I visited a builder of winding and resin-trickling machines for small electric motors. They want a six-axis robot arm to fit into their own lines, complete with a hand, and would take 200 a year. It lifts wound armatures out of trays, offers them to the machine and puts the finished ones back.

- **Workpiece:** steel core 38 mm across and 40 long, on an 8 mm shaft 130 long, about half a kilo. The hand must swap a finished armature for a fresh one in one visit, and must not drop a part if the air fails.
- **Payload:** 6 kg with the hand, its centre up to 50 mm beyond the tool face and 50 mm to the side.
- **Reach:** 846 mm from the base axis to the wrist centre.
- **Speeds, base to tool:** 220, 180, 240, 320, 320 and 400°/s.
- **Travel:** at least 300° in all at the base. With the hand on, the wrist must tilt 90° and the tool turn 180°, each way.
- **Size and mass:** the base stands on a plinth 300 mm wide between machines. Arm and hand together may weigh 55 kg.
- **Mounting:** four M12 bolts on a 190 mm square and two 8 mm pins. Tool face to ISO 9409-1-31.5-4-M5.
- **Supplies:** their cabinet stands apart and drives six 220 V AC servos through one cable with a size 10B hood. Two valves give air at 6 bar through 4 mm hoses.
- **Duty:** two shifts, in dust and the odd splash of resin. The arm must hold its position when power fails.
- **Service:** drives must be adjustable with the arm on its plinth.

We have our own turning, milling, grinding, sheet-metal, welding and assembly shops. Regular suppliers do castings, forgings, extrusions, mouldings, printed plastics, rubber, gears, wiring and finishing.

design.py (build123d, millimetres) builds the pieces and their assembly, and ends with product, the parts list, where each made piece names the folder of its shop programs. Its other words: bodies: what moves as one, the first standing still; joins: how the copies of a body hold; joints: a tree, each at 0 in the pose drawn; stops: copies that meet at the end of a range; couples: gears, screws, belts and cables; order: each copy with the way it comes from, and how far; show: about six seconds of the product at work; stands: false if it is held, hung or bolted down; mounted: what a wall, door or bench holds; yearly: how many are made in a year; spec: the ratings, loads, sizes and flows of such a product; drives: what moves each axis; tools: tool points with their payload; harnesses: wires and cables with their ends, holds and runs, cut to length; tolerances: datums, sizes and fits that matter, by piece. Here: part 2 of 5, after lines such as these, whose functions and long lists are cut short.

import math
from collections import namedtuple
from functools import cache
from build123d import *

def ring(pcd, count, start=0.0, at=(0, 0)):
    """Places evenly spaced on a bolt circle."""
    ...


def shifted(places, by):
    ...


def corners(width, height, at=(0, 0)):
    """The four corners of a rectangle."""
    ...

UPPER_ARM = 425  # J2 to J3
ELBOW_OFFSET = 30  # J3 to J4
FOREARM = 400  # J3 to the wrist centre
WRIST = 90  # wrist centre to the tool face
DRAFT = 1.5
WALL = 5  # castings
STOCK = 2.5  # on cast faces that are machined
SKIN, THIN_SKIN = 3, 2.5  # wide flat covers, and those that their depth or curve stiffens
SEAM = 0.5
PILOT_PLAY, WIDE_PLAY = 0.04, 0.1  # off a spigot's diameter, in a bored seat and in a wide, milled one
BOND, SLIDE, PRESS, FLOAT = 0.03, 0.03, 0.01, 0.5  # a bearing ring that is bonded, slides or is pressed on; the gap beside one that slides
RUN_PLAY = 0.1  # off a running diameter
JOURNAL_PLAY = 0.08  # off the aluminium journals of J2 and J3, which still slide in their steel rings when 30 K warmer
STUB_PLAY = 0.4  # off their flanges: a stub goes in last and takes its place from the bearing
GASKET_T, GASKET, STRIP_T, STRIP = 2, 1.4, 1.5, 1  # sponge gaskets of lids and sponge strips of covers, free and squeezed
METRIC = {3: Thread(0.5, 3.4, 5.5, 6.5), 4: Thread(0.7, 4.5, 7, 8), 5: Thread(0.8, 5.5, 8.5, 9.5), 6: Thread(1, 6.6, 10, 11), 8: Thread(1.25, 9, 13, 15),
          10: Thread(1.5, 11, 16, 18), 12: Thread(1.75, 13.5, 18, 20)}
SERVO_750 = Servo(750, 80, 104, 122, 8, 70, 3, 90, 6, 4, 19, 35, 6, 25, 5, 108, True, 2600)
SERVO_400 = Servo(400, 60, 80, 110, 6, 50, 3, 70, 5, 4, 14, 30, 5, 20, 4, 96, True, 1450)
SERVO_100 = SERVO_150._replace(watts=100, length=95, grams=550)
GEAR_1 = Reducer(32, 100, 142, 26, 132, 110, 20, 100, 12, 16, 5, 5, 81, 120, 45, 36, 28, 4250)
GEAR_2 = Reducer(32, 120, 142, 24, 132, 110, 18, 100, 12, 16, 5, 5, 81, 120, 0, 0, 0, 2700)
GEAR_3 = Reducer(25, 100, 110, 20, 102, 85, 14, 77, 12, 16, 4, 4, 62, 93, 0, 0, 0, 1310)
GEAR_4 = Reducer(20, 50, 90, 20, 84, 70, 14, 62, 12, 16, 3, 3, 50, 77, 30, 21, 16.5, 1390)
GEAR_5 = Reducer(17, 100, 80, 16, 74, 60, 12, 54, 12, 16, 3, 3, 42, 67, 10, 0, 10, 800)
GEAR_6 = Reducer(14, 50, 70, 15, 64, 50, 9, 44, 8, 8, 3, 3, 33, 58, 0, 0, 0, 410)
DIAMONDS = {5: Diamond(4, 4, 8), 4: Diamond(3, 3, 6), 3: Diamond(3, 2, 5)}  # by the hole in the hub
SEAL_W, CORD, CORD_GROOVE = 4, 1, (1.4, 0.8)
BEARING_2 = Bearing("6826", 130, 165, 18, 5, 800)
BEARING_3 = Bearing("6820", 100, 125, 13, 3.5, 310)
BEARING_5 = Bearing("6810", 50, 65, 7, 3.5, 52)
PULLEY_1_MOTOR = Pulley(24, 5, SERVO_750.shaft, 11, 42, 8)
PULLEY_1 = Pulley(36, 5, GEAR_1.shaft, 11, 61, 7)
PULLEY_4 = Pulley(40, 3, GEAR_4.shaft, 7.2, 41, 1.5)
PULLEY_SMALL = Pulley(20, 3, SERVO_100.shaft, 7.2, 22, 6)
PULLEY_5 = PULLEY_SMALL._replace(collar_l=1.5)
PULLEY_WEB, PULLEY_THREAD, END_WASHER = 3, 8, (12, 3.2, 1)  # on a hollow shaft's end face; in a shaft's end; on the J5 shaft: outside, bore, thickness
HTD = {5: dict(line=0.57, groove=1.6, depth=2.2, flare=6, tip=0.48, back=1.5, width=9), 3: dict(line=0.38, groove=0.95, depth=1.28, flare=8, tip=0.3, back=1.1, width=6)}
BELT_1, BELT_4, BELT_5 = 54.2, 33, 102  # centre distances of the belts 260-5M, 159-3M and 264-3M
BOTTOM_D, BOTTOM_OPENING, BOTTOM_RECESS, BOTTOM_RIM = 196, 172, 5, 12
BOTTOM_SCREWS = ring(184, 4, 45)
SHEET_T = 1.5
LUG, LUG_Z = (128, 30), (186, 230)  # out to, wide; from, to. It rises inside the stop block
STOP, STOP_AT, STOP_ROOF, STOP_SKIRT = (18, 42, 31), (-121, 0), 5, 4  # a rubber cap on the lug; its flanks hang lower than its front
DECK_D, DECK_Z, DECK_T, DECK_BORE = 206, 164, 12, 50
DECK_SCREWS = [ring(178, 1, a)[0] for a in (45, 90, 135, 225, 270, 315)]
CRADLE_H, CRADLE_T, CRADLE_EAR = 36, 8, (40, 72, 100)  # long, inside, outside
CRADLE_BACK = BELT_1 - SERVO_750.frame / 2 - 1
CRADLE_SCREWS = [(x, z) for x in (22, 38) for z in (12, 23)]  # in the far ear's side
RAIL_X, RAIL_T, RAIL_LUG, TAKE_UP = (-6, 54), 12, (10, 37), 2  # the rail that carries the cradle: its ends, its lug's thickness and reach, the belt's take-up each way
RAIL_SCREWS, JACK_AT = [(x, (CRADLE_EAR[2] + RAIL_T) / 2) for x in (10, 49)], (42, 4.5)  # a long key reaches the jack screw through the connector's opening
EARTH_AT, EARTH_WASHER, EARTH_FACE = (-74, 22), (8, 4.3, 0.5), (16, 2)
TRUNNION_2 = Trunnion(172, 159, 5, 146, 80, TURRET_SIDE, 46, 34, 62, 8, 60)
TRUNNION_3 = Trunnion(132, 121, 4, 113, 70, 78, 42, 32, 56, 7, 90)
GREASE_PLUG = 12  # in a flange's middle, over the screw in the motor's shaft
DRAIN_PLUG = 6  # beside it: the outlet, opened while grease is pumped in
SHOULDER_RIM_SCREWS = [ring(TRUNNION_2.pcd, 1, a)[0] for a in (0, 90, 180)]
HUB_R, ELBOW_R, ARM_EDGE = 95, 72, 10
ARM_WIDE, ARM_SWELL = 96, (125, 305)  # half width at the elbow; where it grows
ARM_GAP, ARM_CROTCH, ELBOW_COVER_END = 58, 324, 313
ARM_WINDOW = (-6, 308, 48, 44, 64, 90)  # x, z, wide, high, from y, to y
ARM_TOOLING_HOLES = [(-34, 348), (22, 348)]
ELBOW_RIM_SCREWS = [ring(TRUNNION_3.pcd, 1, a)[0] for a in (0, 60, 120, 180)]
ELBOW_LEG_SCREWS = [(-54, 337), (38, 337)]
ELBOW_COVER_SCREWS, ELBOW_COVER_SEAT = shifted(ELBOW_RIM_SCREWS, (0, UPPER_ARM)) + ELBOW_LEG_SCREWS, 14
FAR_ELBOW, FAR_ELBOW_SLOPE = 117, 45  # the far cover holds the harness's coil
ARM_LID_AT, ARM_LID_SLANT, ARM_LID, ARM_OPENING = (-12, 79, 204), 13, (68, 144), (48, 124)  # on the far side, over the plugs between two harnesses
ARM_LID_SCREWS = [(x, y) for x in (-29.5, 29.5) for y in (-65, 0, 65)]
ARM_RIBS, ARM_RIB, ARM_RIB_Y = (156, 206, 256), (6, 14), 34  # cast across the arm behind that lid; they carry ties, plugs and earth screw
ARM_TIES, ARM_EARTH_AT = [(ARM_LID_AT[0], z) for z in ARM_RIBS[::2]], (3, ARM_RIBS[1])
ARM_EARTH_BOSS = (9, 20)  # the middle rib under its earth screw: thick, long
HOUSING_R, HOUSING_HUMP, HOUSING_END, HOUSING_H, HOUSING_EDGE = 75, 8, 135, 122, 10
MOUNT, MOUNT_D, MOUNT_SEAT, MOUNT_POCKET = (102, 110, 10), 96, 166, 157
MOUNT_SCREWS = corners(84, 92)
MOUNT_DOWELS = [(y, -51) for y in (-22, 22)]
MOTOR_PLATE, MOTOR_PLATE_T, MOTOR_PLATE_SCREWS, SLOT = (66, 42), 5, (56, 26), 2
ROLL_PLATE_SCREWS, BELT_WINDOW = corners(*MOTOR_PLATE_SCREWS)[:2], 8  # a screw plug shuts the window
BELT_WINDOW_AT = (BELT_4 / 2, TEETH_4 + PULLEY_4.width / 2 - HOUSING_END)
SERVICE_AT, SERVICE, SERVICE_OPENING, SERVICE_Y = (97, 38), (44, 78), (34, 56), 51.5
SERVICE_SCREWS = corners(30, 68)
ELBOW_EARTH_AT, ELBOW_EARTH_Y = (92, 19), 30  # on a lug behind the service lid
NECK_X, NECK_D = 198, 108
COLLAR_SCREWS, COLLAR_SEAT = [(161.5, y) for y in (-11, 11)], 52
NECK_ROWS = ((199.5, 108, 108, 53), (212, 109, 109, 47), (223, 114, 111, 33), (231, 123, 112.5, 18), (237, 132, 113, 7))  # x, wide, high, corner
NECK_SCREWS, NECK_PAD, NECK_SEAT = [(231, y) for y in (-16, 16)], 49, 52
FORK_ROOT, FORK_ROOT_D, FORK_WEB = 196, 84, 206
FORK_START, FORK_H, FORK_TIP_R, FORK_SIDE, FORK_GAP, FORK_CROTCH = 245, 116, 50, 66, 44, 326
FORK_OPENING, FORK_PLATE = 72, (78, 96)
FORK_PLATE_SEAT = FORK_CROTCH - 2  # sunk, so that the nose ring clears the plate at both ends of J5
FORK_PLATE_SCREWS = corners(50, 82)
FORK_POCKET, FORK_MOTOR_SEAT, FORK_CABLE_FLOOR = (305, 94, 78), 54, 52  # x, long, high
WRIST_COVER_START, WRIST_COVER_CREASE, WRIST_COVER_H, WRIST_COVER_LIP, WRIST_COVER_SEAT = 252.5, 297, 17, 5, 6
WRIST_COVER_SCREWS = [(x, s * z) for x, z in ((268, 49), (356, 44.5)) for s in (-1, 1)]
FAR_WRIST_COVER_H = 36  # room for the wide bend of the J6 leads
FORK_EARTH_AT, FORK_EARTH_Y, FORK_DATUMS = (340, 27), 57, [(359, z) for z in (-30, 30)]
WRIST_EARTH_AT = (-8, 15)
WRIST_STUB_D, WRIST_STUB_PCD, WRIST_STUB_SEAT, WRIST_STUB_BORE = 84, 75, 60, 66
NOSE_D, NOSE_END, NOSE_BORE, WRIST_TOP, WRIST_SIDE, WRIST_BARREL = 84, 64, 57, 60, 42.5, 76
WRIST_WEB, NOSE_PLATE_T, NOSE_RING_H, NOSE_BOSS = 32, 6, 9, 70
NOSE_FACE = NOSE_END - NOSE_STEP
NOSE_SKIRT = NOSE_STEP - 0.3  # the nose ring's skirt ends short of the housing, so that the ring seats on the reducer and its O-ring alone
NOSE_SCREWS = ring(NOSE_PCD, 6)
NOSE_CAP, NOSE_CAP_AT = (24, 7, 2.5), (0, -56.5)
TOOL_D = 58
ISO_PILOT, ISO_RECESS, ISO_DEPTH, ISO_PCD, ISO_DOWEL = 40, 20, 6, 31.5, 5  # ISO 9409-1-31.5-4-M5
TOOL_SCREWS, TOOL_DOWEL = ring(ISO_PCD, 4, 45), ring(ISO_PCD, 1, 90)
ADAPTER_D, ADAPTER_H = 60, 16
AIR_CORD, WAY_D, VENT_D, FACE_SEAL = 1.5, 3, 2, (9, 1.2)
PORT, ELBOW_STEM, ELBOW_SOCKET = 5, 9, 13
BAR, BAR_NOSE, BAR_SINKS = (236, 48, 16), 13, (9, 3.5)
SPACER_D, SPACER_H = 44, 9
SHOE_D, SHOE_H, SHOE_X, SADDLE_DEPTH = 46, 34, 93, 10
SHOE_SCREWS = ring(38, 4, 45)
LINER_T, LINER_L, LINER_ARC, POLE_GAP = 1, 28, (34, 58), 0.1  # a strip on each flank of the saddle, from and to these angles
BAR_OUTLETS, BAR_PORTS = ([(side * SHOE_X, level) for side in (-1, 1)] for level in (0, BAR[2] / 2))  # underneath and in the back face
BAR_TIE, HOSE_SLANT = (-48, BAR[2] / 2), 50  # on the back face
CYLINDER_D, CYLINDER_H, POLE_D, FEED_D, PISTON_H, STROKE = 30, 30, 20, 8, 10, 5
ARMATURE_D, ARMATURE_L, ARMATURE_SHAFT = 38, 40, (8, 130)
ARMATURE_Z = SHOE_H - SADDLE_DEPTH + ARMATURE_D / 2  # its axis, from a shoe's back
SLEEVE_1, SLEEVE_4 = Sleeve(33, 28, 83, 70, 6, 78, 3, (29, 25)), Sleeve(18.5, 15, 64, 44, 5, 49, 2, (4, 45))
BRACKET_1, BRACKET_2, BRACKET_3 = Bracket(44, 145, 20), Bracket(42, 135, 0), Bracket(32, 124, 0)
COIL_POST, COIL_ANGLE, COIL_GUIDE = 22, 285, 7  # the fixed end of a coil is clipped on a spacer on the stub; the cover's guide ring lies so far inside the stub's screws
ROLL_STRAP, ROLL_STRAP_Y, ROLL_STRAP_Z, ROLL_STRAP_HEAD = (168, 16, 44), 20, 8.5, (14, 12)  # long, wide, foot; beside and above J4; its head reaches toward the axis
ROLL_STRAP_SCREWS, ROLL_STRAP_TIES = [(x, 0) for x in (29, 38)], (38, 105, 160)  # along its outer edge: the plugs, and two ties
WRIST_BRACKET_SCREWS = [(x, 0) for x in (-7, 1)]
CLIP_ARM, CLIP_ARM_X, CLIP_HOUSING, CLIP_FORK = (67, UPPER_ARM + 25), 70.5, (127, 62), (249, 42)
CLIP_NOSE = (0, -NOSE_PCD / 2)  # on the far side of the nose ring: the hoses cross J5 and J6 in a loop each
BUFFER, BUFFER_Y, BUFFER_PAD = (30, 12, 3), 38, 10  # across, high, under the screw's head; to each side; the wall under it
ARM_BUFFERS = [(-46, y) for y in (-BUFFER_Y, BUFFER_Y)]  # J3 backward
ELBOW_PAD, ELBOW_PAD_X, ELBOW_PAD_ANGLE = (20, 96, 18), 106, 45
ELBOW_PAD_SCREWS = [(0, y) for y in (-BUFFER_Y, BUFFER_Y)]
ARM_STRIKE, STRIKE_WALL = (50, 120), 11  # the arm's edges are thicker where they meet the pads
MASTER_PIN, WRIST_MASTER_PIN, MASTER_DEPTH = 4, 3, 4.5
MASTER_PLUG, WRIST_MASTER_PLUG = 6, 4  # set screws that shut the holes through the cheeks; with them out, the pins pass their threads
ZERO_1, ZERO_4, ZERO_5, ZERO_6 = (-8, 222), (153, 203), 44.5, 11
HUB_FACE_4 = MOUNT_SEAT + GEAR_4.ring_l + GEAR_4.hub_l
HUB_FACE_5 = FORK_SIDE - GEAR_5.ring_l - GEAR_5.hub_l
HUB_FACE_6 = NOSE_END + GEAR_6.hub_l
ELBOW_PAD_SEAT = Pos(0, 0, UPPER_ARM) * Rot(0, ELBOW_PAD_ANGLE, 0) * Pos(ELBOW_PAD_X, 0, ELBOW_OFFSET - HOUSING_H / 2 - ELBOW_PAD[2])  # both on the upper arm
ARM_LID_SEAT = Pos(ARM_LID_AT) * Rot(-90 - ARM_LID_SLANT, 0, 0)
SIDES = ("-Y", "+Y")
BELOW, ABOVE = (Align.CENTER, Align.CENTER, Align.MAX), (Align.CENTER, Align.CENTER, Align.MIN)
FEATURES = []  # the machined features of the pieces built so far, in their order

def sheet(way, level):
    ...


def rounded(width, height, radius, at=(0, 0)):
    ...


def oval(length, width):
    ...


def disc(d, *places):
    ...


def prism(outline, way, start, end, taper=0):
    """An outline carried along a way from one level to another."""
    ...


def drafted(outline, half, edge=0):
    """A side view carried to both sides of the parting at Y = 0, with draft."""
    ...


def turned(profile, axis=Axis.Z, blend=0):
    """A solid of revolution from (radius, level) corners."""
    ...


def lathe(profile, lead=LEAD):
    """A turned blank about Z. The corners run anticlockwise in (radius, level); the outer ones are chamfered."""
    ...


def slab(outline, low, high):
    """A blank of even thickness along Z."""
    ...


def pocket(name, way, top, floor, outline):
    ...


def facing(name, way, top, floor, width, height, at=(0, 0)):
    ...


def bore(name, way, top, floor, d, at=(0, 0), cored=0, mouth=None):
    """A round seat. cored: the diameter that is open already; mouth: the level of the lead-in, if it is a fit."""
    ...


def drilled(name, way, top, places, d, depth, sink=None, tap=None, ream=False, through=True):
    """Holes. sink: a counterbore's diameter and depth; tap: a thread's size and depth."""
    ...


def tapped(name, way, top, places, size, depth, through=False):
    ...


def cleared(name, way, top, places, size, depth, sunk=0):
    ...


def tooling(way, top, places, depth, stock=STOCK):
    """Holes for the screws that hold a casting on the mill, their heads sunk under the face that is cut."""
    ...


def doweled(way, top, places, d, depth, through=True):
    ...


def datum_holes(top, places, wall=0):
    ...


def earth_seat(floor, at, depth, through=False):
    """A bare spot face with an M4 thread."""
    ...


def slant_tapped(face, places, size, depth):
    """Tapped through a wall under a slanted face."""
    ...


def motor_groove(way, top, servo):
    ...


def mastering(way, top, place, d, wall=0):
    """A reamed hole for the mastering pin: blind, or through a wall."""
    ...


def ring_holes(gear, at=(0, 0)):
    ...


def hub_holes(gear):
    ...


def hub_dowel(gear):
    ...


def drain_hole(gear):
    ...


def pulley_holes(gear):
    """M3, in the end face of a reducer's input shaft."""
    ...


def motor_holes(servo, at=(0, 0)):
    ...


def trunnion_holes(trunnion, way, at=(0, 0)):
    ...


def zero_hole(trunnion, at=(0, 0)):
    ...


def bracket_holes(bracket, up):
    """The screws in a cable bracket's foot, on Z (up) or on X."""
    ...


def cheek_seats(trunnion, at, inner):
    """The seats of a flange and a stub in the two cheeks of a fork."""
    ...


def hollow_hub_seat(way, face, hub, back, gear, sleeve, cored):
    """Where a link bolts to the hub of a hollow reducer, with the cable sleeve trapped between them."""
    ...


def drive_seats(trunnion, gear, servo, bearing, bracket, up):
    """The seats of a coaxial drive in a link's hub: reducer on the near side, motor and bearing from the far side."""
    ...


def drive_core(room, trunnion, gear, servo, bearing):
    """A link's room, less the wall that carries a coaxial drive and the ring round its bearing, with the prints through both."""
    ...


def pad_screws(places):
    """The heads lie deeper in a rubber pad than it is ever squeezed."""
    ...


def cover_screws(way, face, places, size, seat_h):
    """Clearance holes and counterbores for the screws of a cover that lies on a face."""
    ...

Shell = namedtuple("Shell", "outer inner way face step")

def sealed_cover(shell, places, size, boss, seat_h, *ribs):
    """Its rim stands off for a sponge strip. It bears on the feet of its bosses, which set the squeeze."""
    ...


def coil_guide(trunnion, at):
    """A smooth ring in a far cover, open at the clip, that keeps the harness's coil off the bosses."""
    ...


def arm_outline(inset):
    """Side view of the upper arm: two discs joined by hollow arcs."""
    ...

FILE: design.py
@cache
def arm_skin(inset=0.0):
    """The upper arm with its covers, as one solid. It widens from the shoulder to the elbow."""
    slim, wide = TRUNNION_2.side - inset, ARM_WIDE - inset
    with BuildPart() as skin:
        add(drafted(arm_outline(inset), ARM_WIDE + 5))
        with BuildSketch(Plane.YZ):
            with BuildLine():
                Polyline((0, -2 * HUB_R), (slim, -2 * HUB_R), (slim, ARM_SWELL[0]))
                Spline((slim, ARM_SWELL[0]), (wide, ARM_SWELL[1]), tangents=((0, 1), (0, 1)))
                Polyline((wide, ARM_SWELL[1]), (wide, UPPER_ARM + 2 * ELBOW_R), (0, UPPER_ARM + 2 * ELBOW_R))
                mirror(about=Plane.YZ)
            make_face()
        extrude(amount=2 * HUB_R, both=True, mode=Mode.INTERSECT)
        fillet([e for e in skin.edges() if min(abs(v.Y) for v in e.vertices()) > slim - 1], ARM_EDGE - inset)
    return skin.part


@cache
def upper_arm_form():
    x, z, wide, tall, near, far = ARM_WINDOW
    with BuildPart() as outer:
        add(arm_skin())
        for way in SIDES:
            add(prism(rounded(240, 240, 5, (0, ELBOW_COVER_END + 122)), way, ARM_WIDE + 1, TRUNNION_3.face + STOCK, 3), mode=Mode.SUBTRACT)
        add(prism(rounded(14, 12, 2, (7 - CLIP_ARM_X, CLIP_ARM[1])), "+Y", ARM_GAP - 1, CLIP_ARM[0] + 6, DRAFT))
        pad = prism(rounded(ARM_LID[0] + 4, ARM_LID[1], 7, ARM_LID_AT[::2]), "+Y", 50, ARM_WIDE + 5, DRAFT)
        add(pad.split(Plane(ARM_LID_SEAT), Keep.BOTTOM))
    with BuildPart() as room:
        add(arm_skin(WALL))
        split(bisect_by=Plane.XY.offset(ARM_CROTCH - WALL - 1.5), keep=Keep.BOTTOM)
        for way in SIDES:
            add(prism(rounded(240, 40, 5, (0, ELBOW_COVER_END - WALL + 20)), way, TRUNNION_3.face - WALL, ARM_WIDE), mode=Mode.SUBTRACT)
        edges = rounded(2 * HUB_R, ARM_STRIKE[1] - ARM_STRIKE[0], 1, (0, sum(ARM_STRIKE) / 2)) - arm_outline(STRIKE_WALL)
        add(prism(edges, "+Y", -ARM_WIDE, ARM_WIDE), mode=Mode.SUBTRACT)
        for level in ARM_RIBS:
            add(prism(rounded(*ARM_RIB, 2, (ARM_RIB_Y - ARM_RIB[0] / 2, level)), "+X", -HUB_R, HUB_R), mode=Mode.SUBTRACT)
        (thick, long), (middle, level) = ARM_EARTH_BOSS, ARM_EARTH_AT
        add(prism(rounded(thick, ARM_RIB[1], 2, (ARM_RIB_Y - thick / 2, level)), "+X", middle - long / 2, middle + long / 2), mode=Mode.SUBTRACT)
        add(ELBOW_PAD_SEAT * prism(rounded(60, 2 * (ARM_GAP + WALL), 1), "+Z", -BUFFER_PAD, 20), mode=Mode.SUBTRACT)
    with BuildPart() as core:
        add(drive_core(room.part, TRUNNION_2, GEAR_2, SERVO_750, BEARING_2))
        add(prism(rounded(wide, tall, 8, (x, z)), "+Y", near, far, 2))
        add(drafted(rounded(190, 200, 5, (0, ARM_CROTCH + 98.5)), ARM_GAP))
        add(ELBOW_PAD_SEAT * prism(rounded(ELBOW_PAD[0] + 8, 2 * ARM_GAP, 3), "+Z", 0, 15))
        add(prism(rounded(*ARM_OPENING, 6, ARM_LID_AT[::2]), "+Y", 50, ARM_WIDE + 15, DRAFT))
        add(drafted(disc(TRUNNION_3.bore - 2, (0, UPPER_ARM)), ARM_WIDE + 5))
        add(prism(disc(BUFFER[0] + 1, *ARM_BUFFERS), "+Z", ARM_CROTCH - BUFFER_PAD, ARM_CROTCH), mode=Mode.SUBTRACT)
    return outer.part, core.part


def make_upper_arm():
    outer, core = upper_arm_form()
    with BuildPart() as arm:
        add(outer)
        add(core, mode=Mode.SUBTRACT)
        for way in SIDES:
            pocket("cover step", way, ARM_WIDE + 1, TRUNNION_3.face + STOCK, rounded(170, 24, 11, (0, ELBOW_COVER_END + 12)))
            pocket("cover face", way, TRUNNION_3.face + STOCK + 1, TRUNNION_3.face, rounded(170, 196, 11, (0, ELBOW_COVER_END + 98)))
            tapped("cover screws", way, TRUNNION_3.face, ELBOW_LEG_SCREWS, 3, 8)
            tooling(way, TRUNNION_3.face, ARM_TOOLING_HOLES, TRUNNION_3.face - ARM_GAP)
        cheek_seats(TRUNNION_3, (0, UPPER_ARM), ARM_GAP)
        drive_seats(TRUNNION_2, GEAR_2, SERVO_750, BEARING_2, BRACKET_2, True)
        tapped("tie mount screws", "+Y", ARM_RIB_Y, ARM_TIES, 3, ARM_RIB[0], True)
        earth_seat(ARM_RIB_Y - EARTH_FACE[1], ARM_EARTH_AT, ARM_EARTH_BOSS[0] - EARTH_FACE[1], True)
        slant_tapped(ARM_LID_SEAT, ARM_LID_SCREWS, 3, 12)
        slant_tapped(ELBOW_PAD_SEAT, ELBOW_PAD_SCREWS, 4, BUFFER_PAD)
        tapped("hose clip", "-X", CLIP_ARM_X, [CLIP_ARM], 3, 7)
        tapped("buffer screws", "+Z", ARM_CROTCH, ARM_BUFFERS, 4, BUFFER_PAD, True)
    return arm.part


def make_elbow_pad():
    """Of 80 Shore A. Squeezed by a third it has taken the 19 J of the loaded forearm at full speed."""
    with BuildPart() as pad:
        add(prism(rounded(*ELBOW_PAD[:2], 3), "+Z", 0, ELBOW_PAD[2]))
        fillet(pad.edges().group_by(Axis.Z)[-1], 1)
        pad_screws(ELBOW_PAD_SCREWS)
    return pad.part


@cache
def elbow_shell(way):
    solids = []
    for inset in (0, SKIN if way == "-Y" else THIN_SKIN):
        with BuildPart() as solid:
            add(drafted(arm_outline(inset), (ARM_WIDE if way == "-Y" else FAR_ELBOW) - inset, ARM_EDGE - inset))
            if way == "+Y":
                split(bisect_by=Plane(Pos(0, ARM_WIDE, ELBOW_COVER_END + STRIP) * Rot(-FAR_ELBOW_SLOPE - 90, 0, 0)).offset(-inset), keep=Keep.BOTTOM)
        solids.append(solid.part)
    return Shell(*solids, way, TRUNNION_3.face, ELBOW_COVER_END)


def make_elbow_cover():
    return sealed_cover(elbow_shell("-Y"), ELBOW_COVER_SCREWS, 3, 19, ELBOW_COVER_SEAT)


def make_far_elbow_cover():
    return sealed_cover(elbow_shell("+Y"), ELBOW_COVER_SCREWS, 3, 11, ELBOW_COVER_SEAT, coil_guide(TRUNNION_3, (0, UPPER_ARM)))


# ---------------------------------------------------------------- Elbow housing
def housing_outline(inset, end):
    """Side view of the elbow housing: a disc round J3, a hump round the end of J4, and the beam."""
    big, small = HOUSING_R - inset, HOUSING_H / 2 - inset
    hump = Vector(HOUSING_HUMP, ELBOW_OFFSET)
    out = hump.normalized().rotate(Axis.Z, math.degrees(math.acos((big - small) / hump.length)))
    top, bottom = ELBOW_OFFSET + small, ELBOW_OFFSET - small
    throat = (math.sqrt(big**2 - bottom**2), bottom)
    with BuildSketch() as outline:
        with BuildLine():
            Polyline(throat, (end, bottom), (end, top), (hump.X, top))
            RadiusArc((hump.X, top), hump + out * small, -small)
            Line(hump + out * small, out * big)
            ThreePointArc(out * big, (0, -big), throat)
        make_face()
        fillet(outline.vertices().sort_by_distance(throat)[0], 15 + inset)
    return outline.sketch


@cache
def elbow_housing_form():
    half = TRUNNION_3.side
    with BuildPart() as outer:
        add(drafted(housing_outline(0, HOUSING_END + 30), half, HOUSING_EDGE))
        add(drafted(rounded(300, 300, 5, (HOUSING_END + STOCK + 1 - 150, 0)), half + 5), mode=Mode.INTERSECT)
    with BuildPart() as room:
        add(drafted(housing_outline(WALL, HOUSING_END + 20), half - WALL, HOUSING_EDGE - WALL))
        with BuildSketch(Plane.YZ.offset(HOUSING_END - 14)):
            with Locations(*[(y * 1.2, z * 1.2 + ELBOW_OFFSET) for y, z in MOUNT_SCREWS]):
                RectangleRounded(30, 32, 6)
            with Locations((0, ELBOW_OFFSET + MOUNT_DOWELS[0][1] - 5)):
                Rectangle(2 * half, 20)
        extrude(amount=40, mode=Mode.SUBTRACT)
        add(prism(rounded(SERVICE[0] + 40, SERVICE[1] + 8, 6, SERVICE_AT), "+Y", SERVICE_Y - 6, half), mode=Mode.SUBTRACT)
        add(prism(rounded(50, 2 * BUFFER_PAD, 4, (HOUSING_END - 20, ELBOW_OFFSET - HOUSING_H / 2)), "+Y", -half, half), mode=Mode.SUBTRACT)  # thicker where it meets the stop pad
    with BuildPart() as core:
        add(drive_core(room.part, TRUNNION_3, GEAR_3, SERVO_400, BEARING_3))
        add(drafted(rounded(30, HOUSING_H - 5, 2, (HOUSING_END + 16.5, ELBOW_OFFSET)), half - 3))
        add(prism(rounded(*SERVICE_OPENING, 5, SERVICE_AT), "+Y", SERVICE_Y - 10, half + 15, 2))
        x, z = ELBOW_EARTH_AT
        add(prism(rounded(14, 26, 6, (x, z - 6)), "+Y", ELBOW_EARTH_Y - 7, ELBOW_EARTH_Y + EARTH_FACE[1]), mode=Mode.SUBTRACT)
        add(prism(rounded(12, 8, 3.5, (x, z - 13)), "+Y", ELBOW_EARTH_Y, SERVICE_Y), mode=Mode.SUBTRACT)
    return outer.part, core.part


def make_elbow_housing():
    outer, core = elbow_housing_form()
    with BuildPart() as housing:
        add(outer)
        add(core, mode=Mode.SUBTRACT)
        drive_seats(TRUNNION_3, GEAR_3, SERVO_400, BEARING_3, BRACKET_3, False)
        pocket("service lid seat", "+Y", TRUNNION_3.side + 1, SERVICE_Y, rounded(SERVICE[0] + 1, SERVICE[1] + 1, 5.5, SERVICE_AT))
        tapped("service lid screws", "+Y", SERVICE_Y, shifted(SERVICE_SCREWS, SERVICE_AT), 3, 6, True)
        earth_seat(ELBOW_EARTH_Y, ELBOW_EARTH_AT, 7, True)
        tapped("hose clip", "+Y", TRUNNION_3.side, [CLIP_HOUSING], 3, 11, True)
        facing("front face", "+X", HOUSING_END + 2 * STOCK + 1, HOUSING_END, 2 * TRUNNION_3.side + 4, HOUSING_H + 4, (0, ELBOW_OFFSET))
        tapped("mount screws", "+X", HOUSING_END, [(y, z + ELBOW_OFFSET) for y, z in MOUNT_SCREWS], 5, 14, True)
        doweled("+X", HOUSING_END, [(y, z + ELBOW_OFFSET) for y, z in MOUNT_DOWELS], 4, 6, False)
    return housing.part


def sleeve_loft(rows, inset=0.0):
    """A smooth body along X through rows of (x, wide, high, corner radius)."""
    with BuildPart() as solid:
        for x, wide, high, corner in rows:
            with BuildSketch(Plane.YZ.offset(x)):
                RectangleRounded(wide - 2 * inset, high - 2 * inset, corner - inset)
        loft()
    return solid.part

def make_collar_half():
    """Two close round the J4 drive, and come off sideways. One edge of each has a lip that laps under the other."""
    rows = ((HOUSING_END + GASKET, 2 * TRUNNION_3.side, HOUSING_H - 2, HOUSING_EDGE), (NECK_X, NECK_D, NECK_D, NECK_D / 2 - 1))
    with BuildPart() as room:
        add(sleeve_loft(rows, THIN_SKIN))
        for way in ("+Z", "-Z"):
            add(prism(disc(13, *COLLAR_SCREWS), way, MOUNT_D / 2 - 5, HOUSING_H), mode=Mode.SUBTRACT)
        add(prism(disc(MOUNT_D), "+X", HOUSING_END + 5, NECK_X - 5))
    with BuildPart() as collar:
        add(sleeve_loft(rows))
        add(room.part, mode=Mode.SUBTRACT)
        for way in ("+Z", "-Z"):
            cover_screws(way, MOUNT_D / 2 - 2, COLLAR_SCREWS, 3, COLLAR_SEAT - MOUNT_D / 2 + 2)
        split(bisect_by=sheet("-Y", 0))
        top = rounded(NECK_X - HOUSING_END - 14, HOUSING_H / 2, 1, ((NECK_X + HOUSING_END) / 2 + 5, HOUSING_H / 2))
        for inset, start, end in ((1, -4, -0.5), (SKIN - 0.3, -4, 4)):
            add((sleeve_loft(rows, inset) & prism(top, "+Y", start, end)) - sleeve_loft(rows, SKIN + 1))
    return collar.part


# ---------------------------------------------------------------- Fork
def neck_pad():
    """The block on the fork's root that carries the neck cover."""
    return drafted(rounded(28, 2 * NECK_PAD, 3, (FORK_START - 8, 0)), 23)


def make_neck_half():
    x, wide, high, corner = NECK_ROWS[-1]
    with BuildPart() as room:
        add(sleeve_loft(NECK_ROWS, SKIN))
        add(prism(rounded(wide - 2 * SKIN, high - 2 * SKIN, corner - SKIN), "+X", x, FORK_START))
        for way in ("+Z", "-Z"):
            add(prism(disc(11, *NECK_SCREWS), way, NECK_PAD - 2, FORK_H), mode=Mode.SUBTRACT)
        add(neck_pad())
    with BuildPart() as cover:
        add(sleeve_loft(NECK_ROWS))
        add(prism(rounded(wide, high, corner), "+X", x, FORK_START - SEAM))
        add(room.part, mode=Mode.SUBTRACT)
        for way in ("+Z", "-Z"):
            cover_screws(way, NECK_PAD, NECK_SCREWS, 3, NECK_SEAT - NECK_PAD)
        split(bisect_by=sheet("-Y", SEAM / 2))
    return cover.part


def fork_outline(inset, start):
    """Side view of the fork: it tapers to a disc round J5."""
    reach = Vector(FORK_START - FOREARM, FORK_H / 2)
    out = reach.normalized().rotate(Axis.Z, -math.degrees(math.acos(FORK_TIP_R / reach.length)))
    touch = Vector(FOREARM, 0) + out * (FORK_TIP_R - inset)
    high = touch.Y + (touch.X - start) * out.X / out.Y
    with BuildSketch() as outline:
        with BuildLine():
            Polyline(touch, (start, high), (start, -high), (touch.X, -touch.Y))
            ThreePointArc((touch.X, -touch.Y), (FOREARM + FORK_TIP_R - inset, 0), touch)
        make_face()
    return outline.sketch


@cache
def fork_form():
    x, long, high = FORK_POCKET
    motor = (FOREARM - BELT_5, 0)
    with BuildPart() as outer:
        add(prism(disc(FORK_ROOT_D), "+X", FORK_ROOT - 10, FORK_START + 5))
        add(drafted(rounded(200, 200, 5, (FORK_ROOT - STOCK - 1 + 100, 0)), FORK_SIDE), mode=Mode.INTERSECT)
        add(drafted(fork_outline(0, FORK_START), FORK_SIDE + STOCK))
        add(neck_pad())
    with BuildPart() as core:
        add(prism(rounded(96, 98, 6), "+X", FORK_START + WALL + 1.5, FORK_PLATE_SEAT - WALL - 1))
        add(prism(disc(FORK_OPENING), "+X", FORK_WEB + STOCK, FORK_CROTCH + 5))
        add(prism(disc(SLEEVE_4.head - 2 * STOCK), "+X", FORK_ROOT - 12, FORK_WEB + 5))
        add(drafted(rounded(20, 50, 3, (FORK_ROOT - 20, 0)), 25))
        add(drafted(rounded(150, 150, 5, (FORK_CROTCH + 75.2, 0)), FORK_GAP))
        add(prism(rounded(FORK_PLATE[0] + 3, FORK_PLATE[1] + 3, 5), "+X", FORK_PLATE_SEAT, FORK_CROTCH + 10))
        add(drafted(disc(GEAR_5.hub_d - 1, (FOREARM, 0)), FORK_SIDE + 20))
        add(prism(rounded(long, high, 8, (x, 0)), "-Y", FORK_MOTOR_SEAT + STOCK, FORK_SIDE + 20, 2))
        add(prism(rounded(long, high, 8, (x, 0)), "+Y", FORK_CABLE_FLOOR, FORK_SIDE + 20, 2))
        add(prism(rounded(58, 44, 4, (motor[0] - 7, 0)), "-Y", -FORK_GAP, FORK_SIDE))  # the motor's way, with room to slacken its belt
        add(prism(rounded(59, 72, 6, (motor[0] - 9.5, 0)), "+Y", 40, FORK_SIDE))
        add(prism(rounded(30, 30, 6, shifted([FORK_EARTH_AT], (8, 8))[0]), "+Y", FORK_CABLE_FLOOR, FORK_EARTH_Y + EARTH_FACE[1]), mode=Mode.SUBTRACT)
    return outer.part, core.part


def make_fork():
    outer, core = fork_form()
    wrist, motor = (FOREARM, 0), (FOREARM - BELT_5, 0)
    with BuildPart() as fork:
        add(outer)
        add(core, mode=Mode.SUBTRACT)
        for way in SIDES:
            facing("cover face", way, FORK_SIDE + STOCK + 1, FORK_SIDE, 215, FORK_H + 4, (FORK_START + 103, 0))
            tapped("cover screws", way, FORK_SIDE, WRIST_COVER_SCREWS, 3, 8)
        ring_seat = FORK_SIDE - GEAR_5.ring_l
        bore("cheek bore", "-Y", FORK_SIDE, FORK_GAP - 1, GEAR_5.hub_d + 2, wrist, GEAR_5.hub_d - 8)
        bore("reducer seat", "-Y", FORK_SIDE, ring_seat, GEAR_5.ring_d, wrist, GEAR_5.hub_d + 2, FORK_SIDE)
        tapped("reducer screws", "-Y", ring_seat, ring_holes(GEAR_5, wrist), GEAR_5.screw, ring_seat - FORK_GAP, True)
        pocket("motor plate seat", "-Y", FORK_MOTOR_SEAT + STOCK + 1, FORK_MOTOR_SEAT, rounded(MOTOR_PLATE[1] + 8, MOTOR_PLATE[0] + 4, 5.5, motor))
        tapped("motor plate screws", "-Y", FORK_MOTOR_SEAT, corners(*MOTOR_PLATE_SCREWS[::-1], motor), 4, 7, True)
        bore("cheek bore", "+Y", FORK_SIDE, FORK_GAP - 1, WRIST_STUB_BORE, wrist, GEAR_5.hub_d - 8)
        bore("stub seat", "+Y", FORK_SIDE, WRIST_STUB_SEAT, WRIST_STUB_D, wrist, WRIST_STUB_BORE, FORK_SIDE)
        tapped("stub screws", "+Y", WRIST_STUB_SEAT, ring(WRIST_STUB_PCD, 4, 45, wrist), 3, 8)
        earth_seat(FORK_EARTH_Y, FORK_EARTH_AT, 8.8)
        datum_holes(FORK_SIDE, FORK_DATUMS)
        mastering("-Y", FORK_SIDE, (FOREARM + ZERO_5, 0), WRIST_MASTER_PIN, FORK_SIDE - FORK_GAP)
        tapped("mastering plug", "-Y", FORK_SIDE, [(FOREARM + ZERO_5, 0)], WRIST_MASTER_PLUG, WRIST_MASTER_PLUG + 2)
        mastering("-Y", FORK_ROOT_D / 2, (ZERO_4[1], 0), WRIST_MASTER_PIN)
        facing("root face", "-X", 2 * STOCK + 1 - FORK_ROOT, -FORK_ROOT, FORK_ROOT_D + 4, FORK_ROOT_D + 4)
        hollow_hub_seat("-X", -FORK_ROOT, -HUB_FACE_4, -FORK_WEB, GEAR_4, SLEEVE_4, SLEEVE_4.head - 8)
        tapped("hose clip", "+Y", FORK_SIDE, [CLIP_FORK], 3, 7)
        tapped("fork plate screws", "+X", FORK_PLATE_SEAT, FORK_PLATE_SCREWS, 3, WALL + 1, True)
        for way in ("+Z", "-Z"):
            tapped("neck cover screws", way, NECK_PAD, NECK_SCREWS, 3, 8)
    return fork.part


def wrist_cover_body(high, inset):
    top, lip = high - inset, WRIST_COVER_LIP - inset
    with BuildPart() as solid:
        add(prism(fork_outline(1.5 + inset, WRIST_COVER_START + inset), "+Z", -3, top + 1, 5))
        with BuildSketch(Plane.XZ):
            Polygon((WRIST_COVER_START - 1, -5), (2 * FOREARM, -5), (2 * FOREARM, top), (WRIST_COVER_CREASE, top), (WRIST_COVER_START - 1, lip), align=None)
        extrude(amount=FORK_H, both=True, mode=Mode.INTERSECT)
        fillet([e for e in solid.edges() if min(v.Z for v in e.vertices()) > 0 and (abs(e.center().Y) > 5 or e.center().X > FOREARM)], 4 - inset)
    return solid.part


@cache
def wrist_shell(high):
    return Shell(wrist_cover_body(high, 0), wrist_cover_body(high, THIN_SKIN), "+Z", 0, -FORK_H)


def make_wrist_cover():
    return sealed_cover(wrist_shell(WRIST_COVER_H), WRIST_COVER_SCREWS, 3, 11, WRIST_COVER_SEAT)


def make_far_wrist_cover():
    return sealed_cover(wrist_shell(FAR_WRIST_COVER_H), WRIST_COVER_SCREWS, 3, 11, WRIST_COVER_SEAT)


# ---------------------------------------------------------------- Wrist housing (the tool points along -Z)
@cache
def wrist_housing_form():
    radius = NOSE_D / 2
    with BuildPart() as outer:
        add(turned([(0, -NOSE_END - 20), (radius, -NOSE_END - 20), (radius, WRIST_TOP - 16), (radius - 12, WRIST_TOP + 2), (0, WRIST_TOP + 2)], blend=5))
        add(drafted(rounded(120, NOSE_FACE + WRIST_TOP + STOCK + 1, 2, (0, (WRIST_TOP - NOSE_FACE - STOCK - 1) / 2)), 50), mode=Mode.INTERSECT)
        add(drafted(disc(WRIST_BARREL + 2), WRIST_SIDE + STOCK))
    with BuildPart() as core:
        add(turned([(0, -31), (radius - 6, -31), (radius - 6, WRIST_TOP - 19), (radius - 15, WRIST_TOP - 6), (0, WRIST_TOP - 6)], blend=3))
        split(bisect_by=sheet("-Y", WRIST_WEB - STOCK), keep=Keep.BOTTOM)
        split(bisect_by=sheet("+Y", WRIST_WEB))
        add(prism(disc(NOSE_BORE - 4), "-Z", 0, NOSE_END + 14))
        add(drafted(rounded(60, 20, 3, (0, -NOSE_END - 22)), 30))
        add(prism(disc(BEARING_5.outside - 8), "+Y", 0, WRIST_SIDE + 20, DRAFT))
    return outer.part, core.part


def make_wrist_housing():
    outer, core = wrist_housing_form()
    cap_seat = NOSE_D / 2 - NOSE_CAP[2]
    with BuildPart() as housing:
        add(outer)
        add(core, mode=Mode.SUBTRACT)
        for way in SIDES:
            facing("side face", way, WRIST_SIDE + STOCK + 1, WRIST_SIDE, WRIST_BARREL + 4, WRIST_BARREL + 4)
        bore("hub seat", "-Y", WRIST_SIDE, HUB_FACE_5, GEAR_5.hub_d, mouth=WRIST_SIDE)
        cleared("hub screws", "-Y", HUB_FACE_5, hub_holes(GEAR_5), GEAR_5.screw, HUB_FACE_5 - WRIST_WEB + 1)
        doweled("-Y", HUB_FACE_5, hub_dowel(GEAR_5), DIAMONDS[GEAR_5.dowel].shank, HUB_FACE_5 - WRIST_WEB + 1)
        tapped("cable bracket screws", "-Y", HUB_FACE_5, WRIST_BRACKET_SCREWS, 3, HUB_FACE_5 - WRIST_WEB, True)
        tapped("earth screw", "-Y", HUB_FACE_5, [WRIST_EARTH_AT], 4, HUB_FACE_5 - WRIST_WEB, True)
        mastering("-Y", NOSE_D / 2, (0, -ZERO_5), WRIST_MASTER_PIN)
        pocket("cap seat", "-Y", NOSE_D / 2 + 1, cap_seat, Pos(NOSE_CAP_AT) * oval(*NOSE_CAP[:2]))
        mastering("-Y", cap_seat, NOSE_CAP_AT, WRIST_MASTER_PIN, cap_seat - GEAR_6.ring_d / 2 + 0.5)
        bore("screw room", "+Y", WRIST_SIDE, -WRIST_WEB, BEARING_5.outside - 4)
        bore("bearing seat", "+Y", WRIST_SIDE, WRIST_SIDE - BEARING_5.width - FLOAT, BEARING_5.outside + SLIDE, cored=BEARING_5.outside - 4, mouth=WRIST_SIDE)
        facing("nose face", "-Z", NOSE_FACE + 2 * STOCK + 1, NOSE_FACE, NOSE_D + 4, NOSE_D + 4)
        bore("motor way", "-Z", NOSE_FACE, 29, NOSE_BORE, cored=NOSE_BORE - 8)
        bore("drive seat", "-Z", NOSE_FACE, SERVO_100.sockets, GEAR_6.ring_d, cored=NOSE_BORE, mouth=NOSE_FACE)
        tapped("drive screws", "-Z", SERVO_100.sockets, ring_holes(GEAR_6), GEAR_6.screw, 8)
        tapped("nose ring screws", "-Z", NOSE_FACE, NOSE_SCREWS, 3, 7)
    return housing.part


# ---------------------------------------------------------------- Turned and milled pieces
def make_deck():
    edge, recess = (DECK_D - WIDE_PLAY) / 2, GEAR_1.ring_d / 2
    with BuildPart() as deck:
        lathe([(DECK_BORE / 2, 0), (edge, 0), (edge, DECK_T + 2), (recess, DECK_T + 2), (recess, DECK_T), (DECK_BORE / 2, DECK_T)])
        cleared("deck screws", "-Z", 0, DECK_SCREWS, 6, DECK_T + 2)
        tapped("reducer screws", "-Z", 0, ring_holes(GEAR_1), GEAR_1.screw, DECK_T, True)
        tapped("rail screws", "-Z", 0, RAIL_SCREWS, 5, DECK_T + 2, True)
        tapped("cable bracket and earth screws", "-Z", 0, [*((-x, y) for x, y in bracket_holes(BRACKET_1, False)), EARTH_AT], 4, DECK_T + 2, True)
    return deck.part


def make_motor_cradle():
    long, inside, outside = CRADLE_EAR
    motor, back, side = (BELT_1, 0), CRADLE_BACK, 2 * (BELT_1 - CRADLE_BACK)
    with BuildSketch() as outline:
        add(rounded(side, side, 14, motor))
        add(rounded(long, outside, 2, (back + long / 2, 0)))
        fillet([v for v in outline.vertices() if abs(v.X - back - long) < 0.1 and abs(abs(v.Y) - side / 2) < 0.1], 6.5)
    with BuildPart() as cradle:
        slab(outline.sketch, 0, CRADLE_H)
        pocket("belt way", "+Z", CRADLE_H, CRADLE_T, rounded(long + 30, inside, 11, (back + long / 2, 0)))
        pocket("step", "+Z", CRADLE_H, CRADLE_T, rounded(side - long + 15, outside + 20, 11, (back + (side + long + 15) / 2, 0)))
        bore("motor pilot", "-Z", 0, -CRADLE_T - 0.5, SERVO_750.pilot, motor, mouth=0)
        tapped("motor screws", "-Z", 0, motor_holes(SERVO_750, motor), SERVO_750.screw, CRADLE_T, True)
        tapped("cradle screws", "+Y", outside / 2, CRADLE_SCREWS, 5, (outside - inside) / 2, True)
    return cradle.part


def make_cradle_rail():
    """It hangs under the deck. The cradle slides along it, pushed by a jack screw in the lug, and is clamped through the slots."""
    (start, end), (lug, reach), side = RAIL_X, RAIL_LUG, CRADLE_EAR[2] / 2
    with BuildSketch() as outline:
        Polygon((start, reach), (start + lug, reach), (start + lug, side), (end, side), (end, side + RAIL_T), (start, side + RAIL_T), align=None)
        fillet(outline.vertices().sort_by_distance((start + lug, side))[0], 6.5)
    with BuildSketch() as slots:
        with Locations(*CRADLE_SCREWS):
            SlotCenterToCenter(2 * TAKE_UP, METRIC[5].clear)
    with BuildPart() as rail:
        slab(outline.sketch, 0, CRADLE_H)
        cleared("rail screws", "+Z", CRADLE_H, RAIL_SCREWS, 5, CRADLE_H)
        pocket("slots to tension the belt", "+Y", side + RAIL_T, side - 0.5, slots.sketch)
        tapped("jack screw", "-X", -start, [JACK_AT], 4, lug, True)
    return rail.part


def lug_room():
    """The stop block's hollow, open below and toward the turret. Z = 0 lies on the lug's top."""
    front, low = -LUG[0] - STOP_AT[0], STOP_ROOF - STOP[2]
    with BuildPart() as room:
        with BuildSketch(Plane.XZ):
            Polygon((STOP[0] / 2, 0), (front, 0), (front, low + STOP_SKIRT), (-STOP[0] / 2, low + STOP_SKIRT), (-STOP[0] / 2, low), (STOP[0] / 2, low), align=None)
        extrude(amount=LUG[1] / 2, both=True)
    return room.part


def make_stop_block():
    """Of 90 Shore A. The turret's pin squeezes a flank against the cast lug, so the screw takes none of the blow."""
    with BuildPart() as block:
        with Locations((0, 0, STOP_ROOF)):
            Box(*STOP, align=BELOW)
        fillet([e for e in block.edges() if e.center().Z > STOP_ROOF - STOP[2] + 1], 1.5)
        add(lug_room(), mode=Mode.SUBTRACT)
        with Locations((0, 0, STOP_ROOF)):
            CounterBoreHole(METRIC[5].clear / 2, METRIC[6].sink / 2, STOP_ROOF / 2)
    return block.part


def trunnion_screws(trunnion, way, rim_screws, rim_size):
    """The holes in the rim of a flange or stub, which lies with its Z along the way."""
    def seen(places):
        return [(x, z if way == "-Y" else -z) for x, z in places]

    thick = trunnion.face - trunnion.seat
    cleared("cheek screws", "+Z", trunnion.face, seen(trunnion_holes(trunnion, way)), trunnion.screw, thick, trunnion.screw + 0.2)
    tapped("cover screws", "+Z", trunnion.face, seen(rim_screws), rim_size, thick, True)


def drive_flange(trunnion, gear, rim_screws, rim_size):
    """Carries a reducer's torque from its hub into the near cheek."""
    hub = trunnion.gear + gear.ring_l + gear.hub_l
    pilot, edge, cap = gear.hub_d / 2, (trunnion.d - WIDE_PLAY) / 2, hub + trunnion.cap
    with BuildPart() as flange:
        lathe([(0, hub), (pilot, hub), (pilot, trunnion.seat), (edge, trunnion.seat), (edge, trunnion.face), (pilot + trunnion.cap, trunnion.face), (pilot + trunnion.cap, cap),
               (GREASE_PLUG, cap), (GREASE_PLUG, hub + GREASE_PLUG), (0, hub + GREASE_PLUG)])
        tapped("grease plug", "+Z", hub + GREASE_PLUG, [(0, 0)], GREASE_PLUG, GREASE_PLUG, True)
        tapped("drain plug", "+Z", cap, drain_hole(gear), DRAIN_PLUG, trunnion.cap, True)
        trunnion_screws(trunnion, "-Y", rim_screws, rim_size)
        tapped("mastering plug", "+Z", trunnion.face, [zero_hole(trunnion)], MASTER_PLUG, trunnion.face - trunnion.seat, True)
        cleared("hub screws", "+Z", cap, hub_holes(gear), gear.screw, trunnion.cap)
        doweled("+Z", cap, hub_dowel(gear), DIAMONDS[gear.dowel].shank, trunnion.cap)
    return flange.part


def stub_blank(bearing, side, seat_at, face, d, fit, gap):
    """A hollow journal on a flange. The reducer locates the joint, so one ring of this bearing slides."""
    inside, journal, edge = bearing.bore / 2 - bearing.stub_wall, (bearing.bore + fit) / 2, d / 2
    shoulder = bearing.bore / 2 + (bearing.outside - bearing.bore) / 10
    lathe([(inside, side - bearing.width), (journal, side - bearing.width), (journal, side + gap), (shoulder, side + gap), (shoulder, seat_at), (edge, seat_at), (edge, face), (inside, face)])


def bearing_stub(trunnion, bearing, rim_screws, rim_size):
    with BuildPart() as stub:
        stub_blank(bearing, trunnion.side, trunnion.seat, trunnion.face, trunnion.d - STUB_PLAY, -JOURNAL_PLAY, FLOAT)
        trunnion_screws(trunnion, "+Y", rim_screws, rim_size)
        tapped("jacking screws", "+Z", trunnion.face, ring(trunnion.pcd, 2, -45), trunnion.screw, trunnion.face - trunnion.seat, True)
        tapped("spacer of the cable clip", "+Z", trunnion.face, ring(trunnion.pcd, 1, -COIL_ANGLE), 4, trunnion.face - trunnion.seat, True)
    return stub.part


def make_shoulder_flange():
    return drive_flange(TRUNNION_2, GEAR_2, SHOULDER_RIM_SCREWS, 4)


def make_elbow_flange():
    return drive_flange(TRUNNION_3, GEAR_3, ELBOW_RIM_SCREWS, 3)


def make_shoulder_stub():
    return bearing_stub(TRUNNION_2, BEARING_2, SHOULDER_RIM_SCREWS, 4)


def make_elbow_stub():
    return bearing_stub(TRUNNION_3, BEARING_3, ELBOW_RIM_SCREWS, 3)


def make_wrist_stub():
    thick = FORK_SIDE - WRIST_STUB_SEAT
    with BuildPart() as stub:
        stub_blank(BEARING_5, WRIST_SIDE, WRIST_STUB_SEAT, FORK_SIDE, WRIST_STUB_D - WIDE_PLAY, PRESS, 0)
        cleared("cheek screws", "+Z", FORK_SIDE, ring(WRIST_STUB_PCD, 4, 45), 3, thick)
        tapped("jacking screws", "+Z", FORK_SIDE, ring(WRIST_STUB_PCD, 2), 3, thick, True)
    return stub.part


def belt_outline(radius_a, radius_b, centres):
    """Two discs on X and the tangents between them."""
    out = Vector(1, 0).rotate(Axis.Z, math.degrees(math.acos((radius_a - radius_b) / centres)))
    a, b = out * radius_a, Vector(centres, 0) + out * radius_b
    with BuildSketch() as outline:
        with BuildLine():
            Line(a, b)
            ThreePointArc(b, (centres + radius_b, 0), (b.X, -b.Y))
            Line((b.X, -b.Y), (a.X, -a.Y))
            ThreePointArc((a.X, -a.Y), (-radius_a, 0), a)
        make_face()
    return outline.sketch


def tension_slots(places):
    with BuildSketch() as slots:
        with Locations(*places):
            SlotCenterToCenter(SLOT, METRIC[4].clear, rotation=90)
    return slots.sketch


def make_roll_mount():
    """With the collar off, the J4 belt is gauged through the window and tensioned at the two screws beside the barrel."""
    ring_seat, depth = MOUNT_SEAT - HOUSING_END, MOUNT_POCKET - HOUSING_END
    top = ring_seat + 2
    with BuildSketch() as round_barrel:
        add(disc(MOUNT_D + 60))
        add(disc(MOUNT_D), mode=Mode.SUBTRACT)
    with BuildPart() as mount:
        slab(rounded(*MOUNT[:2], 12), 0, top)
        pocket("barrel", "+Z", top, MOUNT[2], round_barrel.sketch)
        bore("reducer seat", "+Z", top, ring_seat, GEAR_4.ring_d, mouth=top)
        bore("shaft way", "+Z", ring_seat, depth - 0.5, GEAR_4.shaft + 3)
        tapped("reducer screws", "+Z", ring_seat, ring_holes(GEAR_4), GEAR_4.screw, 6)
        pocket("belt room", "-Z", 0, -depth, Rot(0, 0, 90) * belt_outline(PULLEY_4.collar_d / 2 + 2, PULLEY_SMALL.collar_d / 2 + 2, BELT_4))
        cleared("mount screws", "-Z", 0, MOUNT_SCREWS, 5, MOUNT[2])
        pocket("slots to tension the belt", "-Z", 0, -MOUNT[2] - 0.5, tension_slots(shifted(ROLL_PLATE_SCREWS, (0, BELT_4))))
        doweled("-Z", 0, MOUNT_DOWELS, 4, MOUNT[2])
        for way in SIDES:
            tapped("collar screws", way, MOUNT_D / 2, [(y, x - HOUSING_END) for x, y in COLLAR_SCREWS], 3, 7)
        drilled("window for the belt gauge", "+X", MOUNT_D / 2, [BELT_WINDOW_AT], 6.8, MOUNT_D / 2 - 14, tap=(BELT_WINDOW, 16), through=False)
        tapped("cable strap screws", "-Z", 0, [(ROLL_STRAP_Y, ROLL_STRAP_Z - x) for x, _ in ROLL_STRAP_SCREWS], 4, 9)
        mastering("-X", MOUNT_D / 2, (0, ZERO_4[0] - HOUSING_END), WRIST_MASTER_PIN)
    return mount.part


def motor_plate_blank():
    slab(rounded(*MOTOR_PLATE, 6), 0, MOTOR_PLATE_T)
    bore("motor pilot", "+Z", MOTOR_PLATE_T, -0.5, SERVO_100.pilot, mouth=MOTOR_PLATE_T)
    tapped("motor screws", "+Z", MOTOR_PLATE_T, motor_holes(SERVO_100), SERVO_100.screw, MOTOR_PLATE_T, True)


def make_motor_plate():
    with BuildPart() as plate:
        motor_plate_blank()
        pocket("slots to tension the belt", "+Z", MOTOR_PLATE_T, -0.5, tension_slots(corners(*MOTOR_PLATE_SCREWS)))
    return plate.part


def make_roll_motor_plate():
    with BuildPart() as plate:
        motor_plate_blank()
        tapped("plate screws", "+Z", MOTOR_PLATE_T, ROLL_PLATE_SCREWS, 4, MOTOR_PLATE_T, True)
    return plate.part


def make_nose_plate():
    inside, edge = SERVO_100.pilot / 2, (GEAR_6.ring_d - PILOT_PLAY) / 2
    with BuildPart() as plate:
        lathe([(inside, 0), (edge, 0), (edge, NOSE_PLATE_T), (inside, NOSE_PLATE_T)], 0.3)
        cleared("reducer screws", "+Z", NOSE_PLATE_T, ring_holes(GEAR_6), GEAR_6.screw, NOSE_PLATE_T)
        tapped("motor screws", "+Z", NOSE_PLATE_T, motor_holes(SERVO_100), SERVO_100.screw, NOSE_PLATE_T, True)
        motor_groove("-Z", 0, SERVO_100)
    return plate.part


def make_nose_ring():
    """It centres on the J6 reducer's ground ring and bears on the O-ring in that ring's face, inside its screws."""
    pilot, lip, seal, rim = GEAR_6.ring_d / 2, GEAR_6.hub_d / 2 + 1, GEAR_6.seal / 2, NOSE_RING_H - SEAL_W
    with BuildPart() as nose_ring:
        lathe([(pilot, -NOSE_SKIRT), (NOSE_D / 2, -NOSE_SKIRT), (NOSE_D / 2, rim), (NOSE_BOSS / 2, rim), (NOSE_BOSS / 2, NOSE_RING_H), (seal, NOSE_RING_H), (seal, rim), (lip, rim), (lip, 0), (pilot, 0)], 0.3)
        for at in ring_holes(GEAR_6):
            bore("room for a screw's head", "-Z", NOSE_SKIRT, -GEAR_6.screw - 0.3, METRIC[GEAR_6.screw].sink, at)
        cleared("screws", "+Z", rim, NOSE_SCREWS, 3, rim + NOSE_SKIRT)
        tapped("hose clip", "+Z", rim, [CLIP_NOSE], 3, rim + NOSE_SKIRT, True)
    return nose_ring.part


def make_tool_flange():
    hub, spigot, pilot = HUB_FACE_6 - WRIST, spline_radius(GEAR_6) - PILOT_PLAY / 2, (ISO_PILOT - PILOT_PLAY) / 2
    with BuildPart() as flange:  # ISO 9409-1-31.5-4-M5
        lathe([(0, hub + 0.5), (spigot - 3, hub + 0.5), (spigot - 3, hub - 2), (spigot, hub - 2), (spigot, hub), (GEAR_6.hub_d / 2, hub), (GEAR_6.hub_d / 2, hub + 1), (TOOL_D / 2, hub + 1),
               (TOOL_D / 2, -ISO_DEPTH), (pilot, -ISO_DEPTH), (pilot, 0), (ISO_RECESS / 2, 0), (ISO_RECESS / 2, -ISO_DEPTH), (0, -ISO_DEPTH)])
        cleared("hub screws", "+Z", 0, hub_holes(GEAR_6), GEAR_6.screw, -hub, ISO_DEPTH + 4)
        doweled("+Z", -ISO_DEPTH, hub_dowel(GEAR_6), DIAMONDS[GEAR_6.dowel].shank, -ISO_DEPTH - hub)
        tapped("tool screws", "+Z", 0, TOOL_SCREWS, 5, 8)
        doweled("+Z", 0, TOOL_DOWEL, ISO_DOWEL, 7, False)
        mastering("+Y", TOOL_D / 2, (0, -ZERO_6), WRIST_MASTER_PIN)
    return flange.part


def make_hand_adapter():
    recess, edge, spigot = ISO_PILOT / 2, ADAPTER_D / 2, (ISO_RECESS - PILOT_PLAY) / 2
    with BuildPart() as adapter:
        lathe([(0, 0), (recess, 0), (recess, 1 - ISO_DEPTH), (edge, 1 - ISO_DEPTH), (edge, ADAPTER_H), (spigot, ADAPTER_H), (spigot, ADAPTER_H + 3), (0, ADAPTER_H + 3)])
        cleared("tool screws", "+Z", ADAPTER_H, TOOL_SCREWS, 5, ADAPTER_H)
        doweled("+Z", ADAPTER_H, TOOL_DOWEL, ISO_DOWEL, ADAPTER_H)
    return adapter.part

def make_crossbar():
    with BuildSketch() as outline:
        Rectangle(*BAR[:2])
        chamfer(outline.vertices(), BAR_NOSE)
    with BuildPart() as bar:
        slab(outline.sketch, 0, BAR[2])
        cleared("tool screws", "+Z", BAR[2], TOOL_SCREWS, 5, BAR[2], BAR_SINKS[0])
        bore("pilot", "-Z", 0, -4, ISO_RECESS, mouth=0)
        doweled("-Z", 0, TOOL_DOWEL, ISO_DOWEL, 9, False)
        cleared("shoe screws", "-Z", 0, [p for end in BAR_OUTLETS for p in shifted(SHOE_SCREWS, end)], 3, BAR[2], BAR_SINKS[1])
        drilled("air outlets", "+Z", BAR[2], BAR_OUTLETS, WAY_D, BAR[2] / 2, sink=FACE_SEAL)
        tapped("air ports", "-Y", BAR[1] / 2, BAR_PORTS, PORT, 6.5)
        drilled("air ways", "-Y", BAR[1] / 2, BAR_PORTS, WAY_D + 1, BAR[1] / 2 + WAY_D, through=False)
        tapped("tie mount screw", "-Y", BAR[1] / 2, [BAR_TIE], 3, 8)
    return bar.part


def make_shoe_spacer():
    inside = CYLINDER_D / 2 + 0.5
    with BuildPart() as spacer:
        lathe([(inside, 0), (SPACER_D / 2, 0), (SPACER_D / 2, SPACER_H), (inside, SPACER_H)], 0.3)
        cleared("shoe screws", "+Z", SPACER_H, SHOE_SCREWS, 3, SPACER_H)
        drilled("vent", "+X", SPACER_D / 2, [(0, SPACER_H / 2)], VENT_D, SPACER_D / 2 - inside + 0.5)
    return spacer.part


def make_shoe():
    inside, pole, floor, saddle = (CYLINDER_D + RUN_PLAY) / 2, POLE_D / 2 + 0.5, CYLINDER_H - SPACER_H, ARMATURE_D / 2 + LINER_T
    with BuildPart() as shoe:
        lathe([(pole, floor), (inside, floor), (inside, 0), (SHOE_D / 2, 0), (SHOE_D / 2, SHOE_H), (pole, SHOE_H)])
        tapped("screws", "-Z", 0, SHOE_SCREWS, 3, 10)
        FEATURES.append(dict(kind="saddle", name="saddle", way="+Z", top=SHOE_H, floor=ARMATURE_Z - saddle, d=2 * saddle, length=SHOE_D))
        with Locations((0, 0, ARMATURE_Z)):
            Cylinder(saddle, SHOE_D + 2, rotation=(90, 0, 0), mode=Mode.SUBTRACT)
    return shoe.part


def make_saddle_liner():
    """The magnet's 60 N press the armature on two of these with 86 N; at a friction of 0.7 they hold 60 N along its shaft, and J1's fastest stop asks 22."""
    with BuildPart() as liner:
        with BuildSketch(Plane.YZ):
            Rectangle(LINER_L, LINER_T, align=(Align.CENTER, Align.MIN))
        revolve(axis=Axis((0, 0, ARMATURE_D / 2 + LINER_T), (0, -1, 0)), revolution_arc=LINER_ARC[1] - LINER_ARC[0])
    return liner.part


def tip_radius(pulley):
    return round(pulley.teeth * pulley.pitch / (2 * math.pi) - HTD[pulley.pitch]["line"], 2)


def tooth_outline(pulley):
    """Round grooves with flared flanks and rounded tips; the first lies on +X."""
    tooth, tip = HTD[pulley.pitch], tip_radius(pulley)
    root, flank = tip - tooth["depth"], Vector(1, 0).rotate(Axis.Z, tooth["flare"])
    start = Vector(root + tooth["groove"], 0) + flank.rotate(Axis.Z, 90) * tooth["groove"]
    end = start + flank * tooth["depth"]
    with BuildSketch() as groove:
        with BuildLine():
            ThreePointArc(start, (root, 0), (start.X, -start.Y))
            Polyline((start.X, -start.Y), (end.X, -end.Y), end, start)
        make_face()
    with BuildSketch() as teeth:
        Circle(tip)
        with PolarLocations(0, pulley.teeth):
            add(groove.sketch, mode=Mode.SUBTRACT)
        fillet([v for v in teeth.vertices() if math.hypot(v.X, v.Y) > tip - 0.01], tooth["tip"])
    return teeth.sketch


def pulley_blank(pulley, eye=0):
    """An HTD pulley. Its teeth stand on Z = 0, above a collar that guides the belt. eye: the bore of a web at their far end."""
    inside, collar, tip, teeth = pulley.bore / 2, pulley.collar_d / 2, tip_radius(pulley), tooth_outline(pulley)
    web = [(eye / 2, pulley.width), (eye / 2, pulley.width - PULLEY_WEB), (inside, pulley.width - PULLEY_WEB)] if eye else [(inside, pulley.width)]
    lathe([(inside, -pulley.collar_l), (collar, -pulley.collar_l), (collar, 0), (tip, 0), (tip, pulley.width), *web], 0.3)
    FEATURES.append(dict(kind="grooves", name="tooth grooves", way="+Z", top=pulley.width, floor=0, outline=teeth, radius=HTD[pulley.pitch]["groove"], tip=tip, count=pulley.teeth))
    add(prism(disc(2 * tip) - teeth, "+Z", 0, pulley.width), mode=Mode.SUBTRACT)


def keyway(servo):
    """For a servo's DIN 6885 key, on +Y."""
    with Locations((0, servo.shaft / 2, 0)):
        Box(servo.key, servo.key - 0.4, 2 * servo.shaft_l, mode=Mode.SUBTRACT)


def motor_pulley(pulley, servo, size):
    """The key carries the torque. Two set screws in the hub lock it, one on the shaft and one on the key."""
    with BuildPart() as wheel:
        pulley_blank(pulley)
        for way in ("+X", "+Y"):
            tapped("set screws", way, pulley.collar_d / 2, [(0, -pulley.collar_l / 2)], size, (pulley.collar_d - pulley.bore) / 2 + 0.5, True)
        keyway(servo)
    return wheel.part


def flange_pulley(pulley, gear):
    """Centred on a reducer's hollow shaft and screwed to its end face."""
    with BuildPart() as wheel:
        pulley_blank(pulley, gear.hollow - 0.5)
        cleared("shaft screws", "+Z", pulley.width, pulley_holes(gear), 3, PULLEY_WEB)
    return wheel.part


def make_base_motor_pulley():
    return motor_pulley(PULLEY_1_MOTOR, SERVO_750, 4)


def make_base_pulley():
    return flange_pulley(PULLEY_1, GEAR_1)


def make_roll_pulley():
    return flange_pulley(PULLEY_4, GEAR_4)


def make_small_pulley():
    return motor_pulley(PULLEY_SMALL, SERVO_100, 3)


def make_wrist_pulley():
    """Keyed, and clamped against the shoulder of the J5 reducer's shaft by a screw in its end."""
    with BuildPart() as wheel:
        pulley_blank(PULLEY_5)
        keyway(SERVO_100)
    return wheel.part


# ---------------------------------------------------------------- Sheet pieces, sleeves and the board
def cut_plate(outline, thickness, *holes):
    """A flat piece of sheet; each group of holes is a diameter and its places."""
    with BuildPart() as plate:
        with BuildSketch():
            add(outline)
            for d, places in holes:
                with Locations(*places):
                    Circle(d / 2, mode=Mode.SUBTRACT)
        extrude(amount=thickness)
    return plate.part


def make_bottom_plate():
    return cut_plate(disc(BOTTOM_D), SHEET_T, (METRIC[3].clear, BOTTOM_SCREWS))
